Hello,

We sell pots and planters to garden centres, and we need a small wooden barrel planter for terraces and window sills. Customers like the look of old cooperage: brown, grained wood with dark trim. We expect to sell 20,000 a year, and want to buy it at 18 dollars or less.

It must fit a shelf bay 225 mm wide and deep and 210 mm high, and weigh no more than 0.7 kg empty, because we also post it. Some people plant straight into it, so it should hold at least 2.5 litres to the brim. Others drop in a nursery pot, which measures 150 mm over its rim, 110 mm at its base and 135 mm in height. That pot's rim must sit below the planter's. The planter must also stand in our saucer, which is 170 mm across inside, with an upright edge 25 mm high.

It will live outdoors, soaked one week and baked the next, and must stay in one piece. Spare water has to run out by itself on a flat terrace. A wet fill weighs about 5 kg; please let the floor carry three times that, 150 N. People drag planters by the rim, so any point of it should stand an outward pull of 150 N.

The maker is a small joinery shop that also bends light metal. It has no taper saw, and there is no money for press tools or moulds.

Regards,
Purchasing, garden range

---

**What sets the size**

The saucer limits the foot, while the nursery pot and the 2.5 litres ask for a wide mouth. A straight tub wide enough for the fill would crowd the saucer, so the wall leans outward by 8 degrees. With a rim of 200 mm and a height of 184 mm, the foot comes to 148 mm.

A rim of 180 mm in the same proportions would hold only about 2.1 litres, and would hide the nursery pot's rim by barely a millimetre. At 200 mm the space above the floor is 154 mm deep, with a radius of 68 mm at the bottom and 89 mm at the top. That makes 3.0 litres.

There are three load cases: 150 N down on the floor, 150 N outward at the rim, and the wood's own swelling. The last is the least certain.

**A wall that can get wet**

A tub turned from one block wastes most of the wood and tends to split as it dries. Staves with their grain upright put the swelling round the ring, where bands can resist it. Loose staves, as in a wet barrel, would fall apart in a dry month, so the seams are glued with waterproof glue. Glue alone would have to take every soaking, so two steel hoops back it up.

The taper also tightens the hoops: each is a closed ring driven up from the narrow foot. The slope is 0.14, well below the friction of steel on wood, roughly 0.3, so a tight hoop stays where it is put.

Oak at 0.7 kg per litre would bring the planter to about 0.9 kg. Cedar stands the weather and weighs about 0.4 kg per litre. The wall is 10.5 mm thick; 15 mm would add about 0.15 kg and break the mass limit.

**Sixteen staves of one shape**

Twelve staves would each be 52 mm wide at the rim and need thicker stock. Twenty-four would mean half as many cuts again. Sixteen gives staves 39 mm wide at the top and 29 mm at the foot, with each edge bevelled 11.25 degrees. That is 320,000 staves a year, so the price is decided here.

Flat staves would be cheapest, but the upper hoop would then touch only the corners and stand 1.8 mm off the middle of each face. Turning every glued tub round would add an operation. Instead, the strip is moulded round and hollow before it is cut up, with one outside radius of 82 mm for the whole length. The upper hoop then bears on the middles of the staves and the lower one close to the seams, with gaps of 0.3 mm or less elsewhere, except at the lap.

Without a taper saw, a router does the edges. In each of two clampings it tapers and bevels one edge and cuts half of the floor groove.

**Holding a floor that grows**

A floor glued in all round would push the wall apart. This one is a cedar disc whose edge floats in a groove, the croze. The board must be quarter-sawn: soaked, the 141.5 mm disc then grows about 1.6% across its grain, or 1.1 mm a side. It has about 1.4 mm of room at the tongue and 1.5 mm at the shoulder below. One spot of glue at an end of the grain keeps it centred.

The croze is 6.35 mm wide, a stock cutter's size, and takes a 6 mm tongue. It leaves about 5.5 mm of wall behind it. The tongue rests on 780 mm² of ledge, so 150 N gives 0.2 MPa.

The board is 15 mm thick. Taken as a beam held at two sides only, across the grain, it sees 150 × 134 / 8 = 2,500 N·mm, or 0.6 MPa beside the drain. A plain 6 mm disc would see over 3 MPa, more than cedar stands across the grain. The thickness below the tongue also lets the croze sit 24 mm up, 4 mm clear of the lower hoop's screws.

A router cuts the disc from one side, underside up. The table sets the tongue's thickness, so variation in the board doesn't matter.

**Letting the water out**

The drain is 16 mm across, and the floor's underside is 15 mm above the ground. Notches in the foot would drain fastest, but they spoil the barrel look and add a cut. Instead, the staves are sawn square to their own length. Each stands on its outer edge, with the inner edge 1.5 mm up, and a gap of 0.2 mm opens under every seam. Together the gaps make about 28 mm².

**Hoops that stay shut and stay up**

The hoops are stock galvanised strip, 12.7 × 0.8 mm, flared to the wall's slope, bent to a ring and painted black. Strip needs no press tool.

The upper hoop sits 143 mm up, because it is the fulcrum for a pull on the rim. With no help from the glue, and a stave turning about its foot, it takes 150 × 184 / 143 = 193 N. At mid-height that would be 300 N. The 193 N pulls the strip with 193 / (2 sin 11.25°) = 495 N, which is 67 MPa at a screw hole. The lower hoop, at 18.5 mm, binds the stave ends just below the croze.

Wood screws through the lap would have to hold the hoop's tension in soft wood. Two steel rivets of 3 mm close each lap instead; at 250 MPa in shear they hold 3.5 kN. The inner end of the strip is stepped out by one thickness, so that the rivets' flat heads fit between it and the wood.

Three screws in each hoop only stop it from dropping when the wood shrinks. They are stainless, 3 × 8 mm, and end about 3 mm short of the inside.

The rivets and screws are bought; the shop makes everything else.

**Building it**

1. The floor goes on a block in a jig. The staves are glued and pushed inward onto its tongue, the last one closing the ring like a keystone.
2. When the glue has set, the tub is sanded and given a walnut-brown oil. Oil any earlier would spoil the glue edges.
3. The upper hoop is riveted, passed over the foot and driven up. The glue lines add about 0.25 mm to the tub's radius, so the last 2 mm of travel tighten the hoop.
4. Pilots of 1.8 mm are drilled through the hoop's holes and the screws driven.
5. The lower hoop follows in the same way.

**Check against the brief**

- Look: met, with walnut-brown staves and black hoops.
- Shelf bay: met. The planter is 200 mm across and 184 mm high, in a bay of 225 and 210; the rim is wider than any hoop, rivet or screw.
- Mass: met, at 0.57 kg of the 0.7 allowed. About 1.2 litres of cedar weigh 0.48 kg and the hoops 0.09 kg.
- Capacity: met, at 3.0 litres against 2.5.
- Nursery pot: met. Its rim sits 19 mm below the planter's, where the inside is 173 mm across.
- Saucer: met. The widest place below 25 mm is at the lower hoop's rivets, about 160 mm across, and the saucer has 170.
- Floor load: met, at 0.2 MPa on the ledge and 0.6 MPa in the board; wet cedar stands about 1.5 across the grain.
- Rim pull: missed on a soaked tub, by the upper estimate of swelling. The hoop sees 67 MPa from the pull and up to 240 from the swelling, about 310 in all, against a yield of about 220. Strip of 1.5 mm, with longer rivets, would bring that to 165 MPa and the planter to 0.65 kg. The stave bends at about 10 MPa at the hoop and 8 MPa at the croze, against more than 30 for wet cedar.
- Spare water: to be tested. The gaps are thin, and on a very smooth surface the water may only seep away. A nursery pot with a flat base may also cover the drain. If water stays in, the foot needs notches, or the floor a groove across the drain.
- Wet and dry: to be tested. I estimate that swelling pulls a hoop with 1.1 to 1.8 kN. The upper figure is about 240 MPa at a screw hole, above the yield, so a soaked hoop may stretch a little at its holes; the thicker strip must be settled before release. A long dry spell will slacken the hoops; the glue alone then holds the tub together, and the screws keep the hoops up.
- Price: not costed. One stave shape, two clampings per stave, strip hoops and no dies all serve it. Still, 640,000 clampings a year are 320 an hour over 2,000 hours. Whether a small shop can make 20,000 at 18 dollars isn't shown; it needs timed staves and a quote.

design.py (build123d, millimetres) builds the pieces and their assembly, and ends with product, the parts list, where each made piece names the folder of its shop programs. Its other words: bodies: what moves as one, the first standing still; joins: how the copies of a body hold; order: each copy with the way it comes from, and how far; set: formed after fitting; carries: the load of its use; yearly: how many are made in a year; spec: the ratings, loads, sizes and flows of such a product.

FILE: design.py
from math import acos, cos, degrees, radians, sin, sqrt, tan

from build123d import *


# Staves
RIM_D = 200
HEIGHT = 184
LEAN = 8  # of the wall, from upright
WALL = 10.5
STAVES = 16
FIRST_STAVE = -148  # direction of its middle, from +x
MOULD_R = 82  # one moulded curve for the whole back, on which both hoops seat
CROZE_W = 6.35  # the round-bottomed groove that carries the floor, a stock cutter wide
CROZE_DEPTH = 5.5  # from the lip of its ledge

# Floor
FLOOR_Z = 15  # raised, so that the ground can't block the drain
FLOOR_T = 15  # puts the croze 4 mm clear of the lower screws
TONGUE_T = 6
BEVEL = 2  # both edges of the tongue, to lead it into the croze
SWELL = 1.5  # room all round at tongue and shoulder, for 2.1% of swelling; soaked, the board grows 1.6%
DRAIN_D = 16

# Hoops
HOOP_W = 12.7  # the stock strip nearest to 12
HOOP_T = 0.8
HOOP_EDGE = 0.3  # the strip comes with rounded edges
GRIP = 0.03  # the undrawn glue lines add 0.25, so a hoop is driven its last 2 mm and keeps about 500 N
UPPER_Z, LOWER_Z = 143, 18.5  # their middles
UPPER_LAP, LOWER_LAP = 72, 104  # direction of the lap's middle, from +x
LAP = 30
STEP_R = 50  # bends where the strip climbs on to the lap
PAINT = 0.04  # on each face

# Rivets: two close each hoop, steel to steel, and swell to fill their holes
RIVET_D, RIVET_L, RIVET_HOLE, RIVET_PITCH = 3, 5, 3.1, 14
RIVET_HEAD_D, RIVET_HEAD_H = 6, 0.8  # the flat head, against the wood
RIVET_SET_D, RIVET_SET_H = 5, 1.2  # the upset end

# Screws: they only keep a dry hoop from dropping
SCREW_D, SCREW_L, SCREW_PITCH, SCREW_HOLE = 3, 8, 1.35, 3.4
HEAD_D, HEAD_H, HEAD_EDGE = 6, 0.8, 0.6
RECESS_D, RECESS_W, RECESS_DEPTH = 3, 0.7, 1.5  # a cross
SCREWS = (45, 135, 315)  # angles round a hoop from its lap

PITCH = 360 / STAVES
SLOPE = tan(radians(LEAN))
FOOT_R = RIM_D / 2 - HEIGHT * SLOPE
HOLLOW_R = FOOT_R - WALL / cos(radians(LEAN))  # inside of the wall, at the ground
CROZE_Z = FLOOR_Z + FLOOR_T - TONGUE_T
CROZE_R = HOLLOW_R + CROZE_Z * SLOPE + CROZE_DEPTH
TONGUE_R = CROZE_R - CROZE_W / 2 + sqrt((CROZE_W / 2) ** 2 - (TONGUE_T / 2 - BEVEL) ** 2) - SWELL
SHOULDER_R = HOLLOW_R + FLOOR_Z * SLOPE - SWELL
PLY = HOOP_T + 2 * PAINT  # one thickness of painted strip
LAYER = PLY / cos(radians(LEAN))  # the same, measured level
RIVETS = (-RIVET_PITCH / 2, RIVET_PITCH / 2)  # along the strip, from the lap's middle


def hoop_r(z):
    """Middle of a strip that grips the staves at height z: on their crowns high up, on their seams near the foot."""
    crown = FOOT_R + z * SLOPE
    half_width = crown * sin(radians(PITCH / 2))
    facet = half_width ** 2 / 2 * (1 / crown - 1 / (MOULD_R * cos(radians(LEAN))))
    return round(crown + max(facet, 0) + HOOP_T / 2 / cos(radians(LEAN)) - GRIP, 2)


def hoop_end(z, layers):
    """An end that stands so many layers off the wood: its radius, the lap's angle, and the angle and straight run of its step."""
    r = hoop_r(z)
    end_r = r + layers * LAYER
    step = acos((r - STEP_R) / (end_r - STEP_R))
    return end_r, degrees(LAP / r), degrees(step), (end_r - STEP_R) * sin(step)


def seat(r, angle):
    """A place on the outer face of a strip of radius r, square to the wall."""
    return Rot(0, 0, angle) * Pos(r, 0, 0) * Rot(0, 90 + LEAN, 0) * Pos(0, 0, HOOP_T / 2)


def screw_seats(z):
    return [seat(hoop_r(z), angle) for angle in SCREWS]


def rivet_seats(z):
    """On the inner end of the strip."""
    return [seat(hoop_r(z) + LAYER, degrees(along / hoop_r(z))) for along in RIVETS]


def make_stave():
    with BuildPart() as stave:
        # The moulded round and hollow, leaning with the wall. The foot is sawn square: it stands on its outer edge,
        # with the end grain off the ground and a gap of 0.2 under each seam that lets the water out
        with BuildSketch(Location((FOOT_R, 0, 0), (0, LEAN, 0))):
            with Locations((-MOULD_R, 0)):
                Circle(MOULD_R)
                Circle(MOULD_R - WALL, mode=Mode.SUBTRACT)
        extrude(amount=2 * HEIGHT)
        # A level rim, glue edges that point at the axis, and the croze; sanding eases the rim
        with BuildSketch(Plane.XZ.rotated((0, 0, -PITCH / 2))):
            Rectangle(RIM_D, HEIGHT, align=Align.MIN)
            with Locations((0, CROZE_Z + CROZE_W / 2)):
                SlotOverall(2 * CROZE_R, CROZE_W, mode=Mode.SUBTRACT)
        revolve(axis=Axis.Z, revolution_arc=PITCH, mode=Mode.INTERSECT)
    return stave.part


def make_floor():
    with BuildPart() as floor:
        # The tongue lies on the ledge of the croze; the grain runs along x
        with BuildSketch(Plane.XY.offset(FLOOR_T)):
            Circle(TONGUE_R)
        extrude(amount=-TONGUE_T)
        chamfer(floor.edges().filter_by(GeomType.CIRCLE), BEVEL)
        with BuildSketch():
            Circle(SHOULDER_R)
        extrude(amount=FLOOR_T)
        Hole(DRAIN_D / 2)
    return floor.part


def make_hoop(z):
    inner_r, lap, down, down_run = hoop_end(z, 1)
    outer_r, lap, up, up_run = hoop_end(z, 2)
    with BuildPart() as hoop:
        # From the inner end, which lies on the rivets' heads, once round the tub and up on to that end
        with BuildLine():
            inner = CenterArc((0, 0), inner_r, -lap / 2, lap)
            bend = JernArc(inner @ 1, inner % 1, STEP_R, down)
            fall = Line(bend @ 1, bend @ 1 + (bend % 1) * down_run)
            ring = JernArc(fall @ 1, fall % 1, hoop_r(z), 360 - lap - down - up)
            rise = Line(ring @ 1, ring @ 1 + (ring % 1) * up_run)
            knee = JernArc(rise @ 1, rise % 1, STEP_R, up)
            JernArc(knee @ 1, knee % 1, outer_r, lap)
        # The strip is flared to lie flat on the staves; its cut ends are deburred by hand
        with BuildSketch(Plane.XZ.rotated((0, 0, -lap / 2))):
            with Locations((inner_r, 0)):
                RectangleRounded(HOOP_T, HOOP_W, HOOP_EDGE, rotation=-LEAN)
        sweep()
        with Locations(*rivet_seats(z)):
            Cylinder(RIVET_HOLE / 2, 4 * PLY, mode=Mode.SUBTRACT)
        with Locations(*screw_seats(z)):
            Hole(SCREW_HOLE / 2, 2 * PLY)
    return hoop.part


def make_upper_hoop():
    return make_hoop(UPPER_Z)


def make_lower_hoop():
    return make_hoop(LOWER_Z)


def make_rivet():
    """As set, through two painted plies; z = 0 is the outer face of the inner one."""
    with BuildPart() as rivet:
        with Locations((0, 0, PAINT)):
            Cylinder(RIVET_D / 2, 2 * PLY)
        with BuildSketch(Plane.XY.offset(PAINT - PLY)):
            Circle(RIVET_HEAD_D / 2)
        extrude(amount=-RIVET_HEAD_H)
        with BuildSketch(Plane.XY.offset(PAINT + PLY)):
            Circle(RIVET_SET_D / 2)
        extrude(amount=RIVET_SET_H)
        fillet(rivet.edges().sort_by(Axis.Z)[-1], HEAD_EDGE)
    return rivet.part


def make_screw():
    with BuildPart() as screw:
        with BuildSketch(Plane.XZ):
            Polygon((0, -SCREW_L), (SCREW_D / 2, SCREW_D - SCREW_L), (SCREW_D / 2, 0), (HEAD_D / 2, 0), (HEAD_D / 2, HEAD_H), (0, HEAD_H), align=None)
        revolve(axis=Axis.Z)
        fillet(screw.edges().sort_by(Axis.Z)[-1], HEAD_EDGE)
        with BuildSketch(Plane.XZ, Plane.YZ):
            Polygon((-RECESS_D / 2, HEAD_H), (0, HEAD_H - RECESS_DEPTH), (RECESS_D / 2, HEAD_H), align=None)
        extrude(amount=RECESS_W / 2, both=True, mode=Mode.SUBTRACT)
    return screw.part


if __name__ == "__main__":
    stave, rivet, screw = make_stave(), make_rivet(), make_screw()
    upper = Location((0, 0, UPPER_Z), (0, 0, UPPER_LAP))
    lower = Location((0, 0, LOWER_Z), (0, 0, LOWER_LAP))
    assembly = Compound(children=[
        Location((0, 0, FLOOR_Z), (0, 0, FIRST_STAVE)) * make_floor(),  # Floor-1
        *[Rot(0, 0, FIRST_STAVE + i * PITCH) * stave for i in range(STAVES)],  # Stave
        upper * make_upper_hoop(),  # Upper hoop-1
        lower * make_lower_hoop(),  # Lower hoop-1
        *[upper * place * rivet for place in rivet_seats(UPPER_Z)],  # Rivet
        *[lower * place * rivet for place in rivet_seats(LOWER_Z)],  # Rivet
        *[upper * place * screw for place in screw_seats(UPPER_Z)],  # Screw
        *[lower * place * screw for place in screw_seats(LOWER_Z)],  # Screw
    ])


def outward(angle, dip=0):
    return [cos(radians(angle)), sin(radians(angle)), -dip]


def fit_hoop(name, z, lap, rivets, screws):
    """A hoop is riveted shut, driven up the taper and screwed."""
    return [
        {"group": name, "steps": [
            {"put": [f"{name}-1"]},
            *[{"put": [f"Rivet-{i}"], "from": outward(lap + degrees(along / hoop_r(z)) + 180, -SLOPE), "travel": 20} for i, along in zip(rivets, RIVETS)]]},
        {"put": [f"@{name}"], "from": [0, 0, -1], "travel": z + HOOP_W},
        # Pilots of 1.8 are drilled through the seated hoop's holes, and left undrawn so that all staves are alike
        *[{"put": [f"Screw-{i}"], "from": outward(lap + angle, SLOPE), "travel": 20} for i, angle in zip(screws, SCREWS)]]


product = {
    "name": "Wooden stave planter",
    "yearly": 20000,
    "pieces": {
        # The tub is sanded and oiled after gluing, not piece by piece
        "Stave": {"folder": "stave", "material": "cedar", "finish": "walnut"},
        "Floor": {"folder": "floor", "material": "cedar", "finish": "walnut"},
        "Upper hoop": {"folder": "upper_hoop", "material": "galvanised steel DX51D", "finish": "black paint"},
        "Lower hoop": {"folder": "lower_hoop", "material": "galvanised steel DX51D", "finish": "black paint"},
        "Rivet": {"bought": f"flat-head solid rivet {RIVET_D} x {RIVET_L}, black zinc-plated steel",
                  "material": "zinc steel", "finish": "blackened steel", "grams": 0.45, "set": True},
        "Screw": {"bought": f"wafer-head wood screw {SCREW_D} x {SCREW_L}, cross recess, blackened stainless",
                  "material": "stainless steel 304", "finish": "blackened steel", "grams": 0.5,
                  "threads": [{"male": True, "d": SCREW_D, "pitch": -SCREW_PITCH, "from": [0, 0, 0], "to": [0, 0, -SCREW_L]}]},
    },
    "bodies": {"tub": []},
    "joins": [
        # Waterproof glue on the long grain of every seam
        *[[f"Stave-{i + 1}", f"Stave-{(i + 1) % STAVES + 1}", "glue"] for i in range(STAVES)],
        # One spot at an end of its grain keeps the floor centred and quiet, and leaves it free to swell
        ["Floor-1", "Stave-1", "glue"],
        *[[f"Rivet-{i}", "Upper hoop-1", "stake"] for i in (1, 2)],
        *[[f"Rivet-{i}", "Lower hoop-1", "stake"] for i in (3, 4)],
    ],
    "order": [
        {"put": ["Floor-1"]},  # on a block in the setting jig, which is no piece
        *[{"put": [f"Stave-{i + 1}"], "from": outward(FIRST_STAVE + i * PITCH), "travel": 40} for i in range(STAVES)],
        *fit_hoop("Upper hoop", UPPER_Z, UPPER_LAP, rivets=(1, 2), screws=(1, 2, 3)),
        *fit_hoop("Lower hoop", LOWER_Z, LOWER_LAP, rivets=(3, 4), screws=(4, 5, 6)),
    ],
    "carries": [{"on": ["Floor-1"], "newtons": 150}],  # three times a fill of wet soil
    "spec": {"size": [RIM_D, RIM_D, HEIGHT], "grams": 570,
             "loads": [{"on": "Stave-1", "newtons": 150, "way": outward(FIRST_STAVE),  # a hand's hard pull on the rim
                        "at": [*((RIM_D - WALL) / 2 * v for v in outward(FIRST_STAVE)[:2]), HEIGHT]}],
             # From the drain the water runs on through the gaps under the seams
             "flows": [{"of": "water", "bar": 0, "in": [0, 0, FLOOR_Z + FLOOR_T - 1], "out": [0, 0, FLOOR_Z + 1], "bore": 15}]},
}
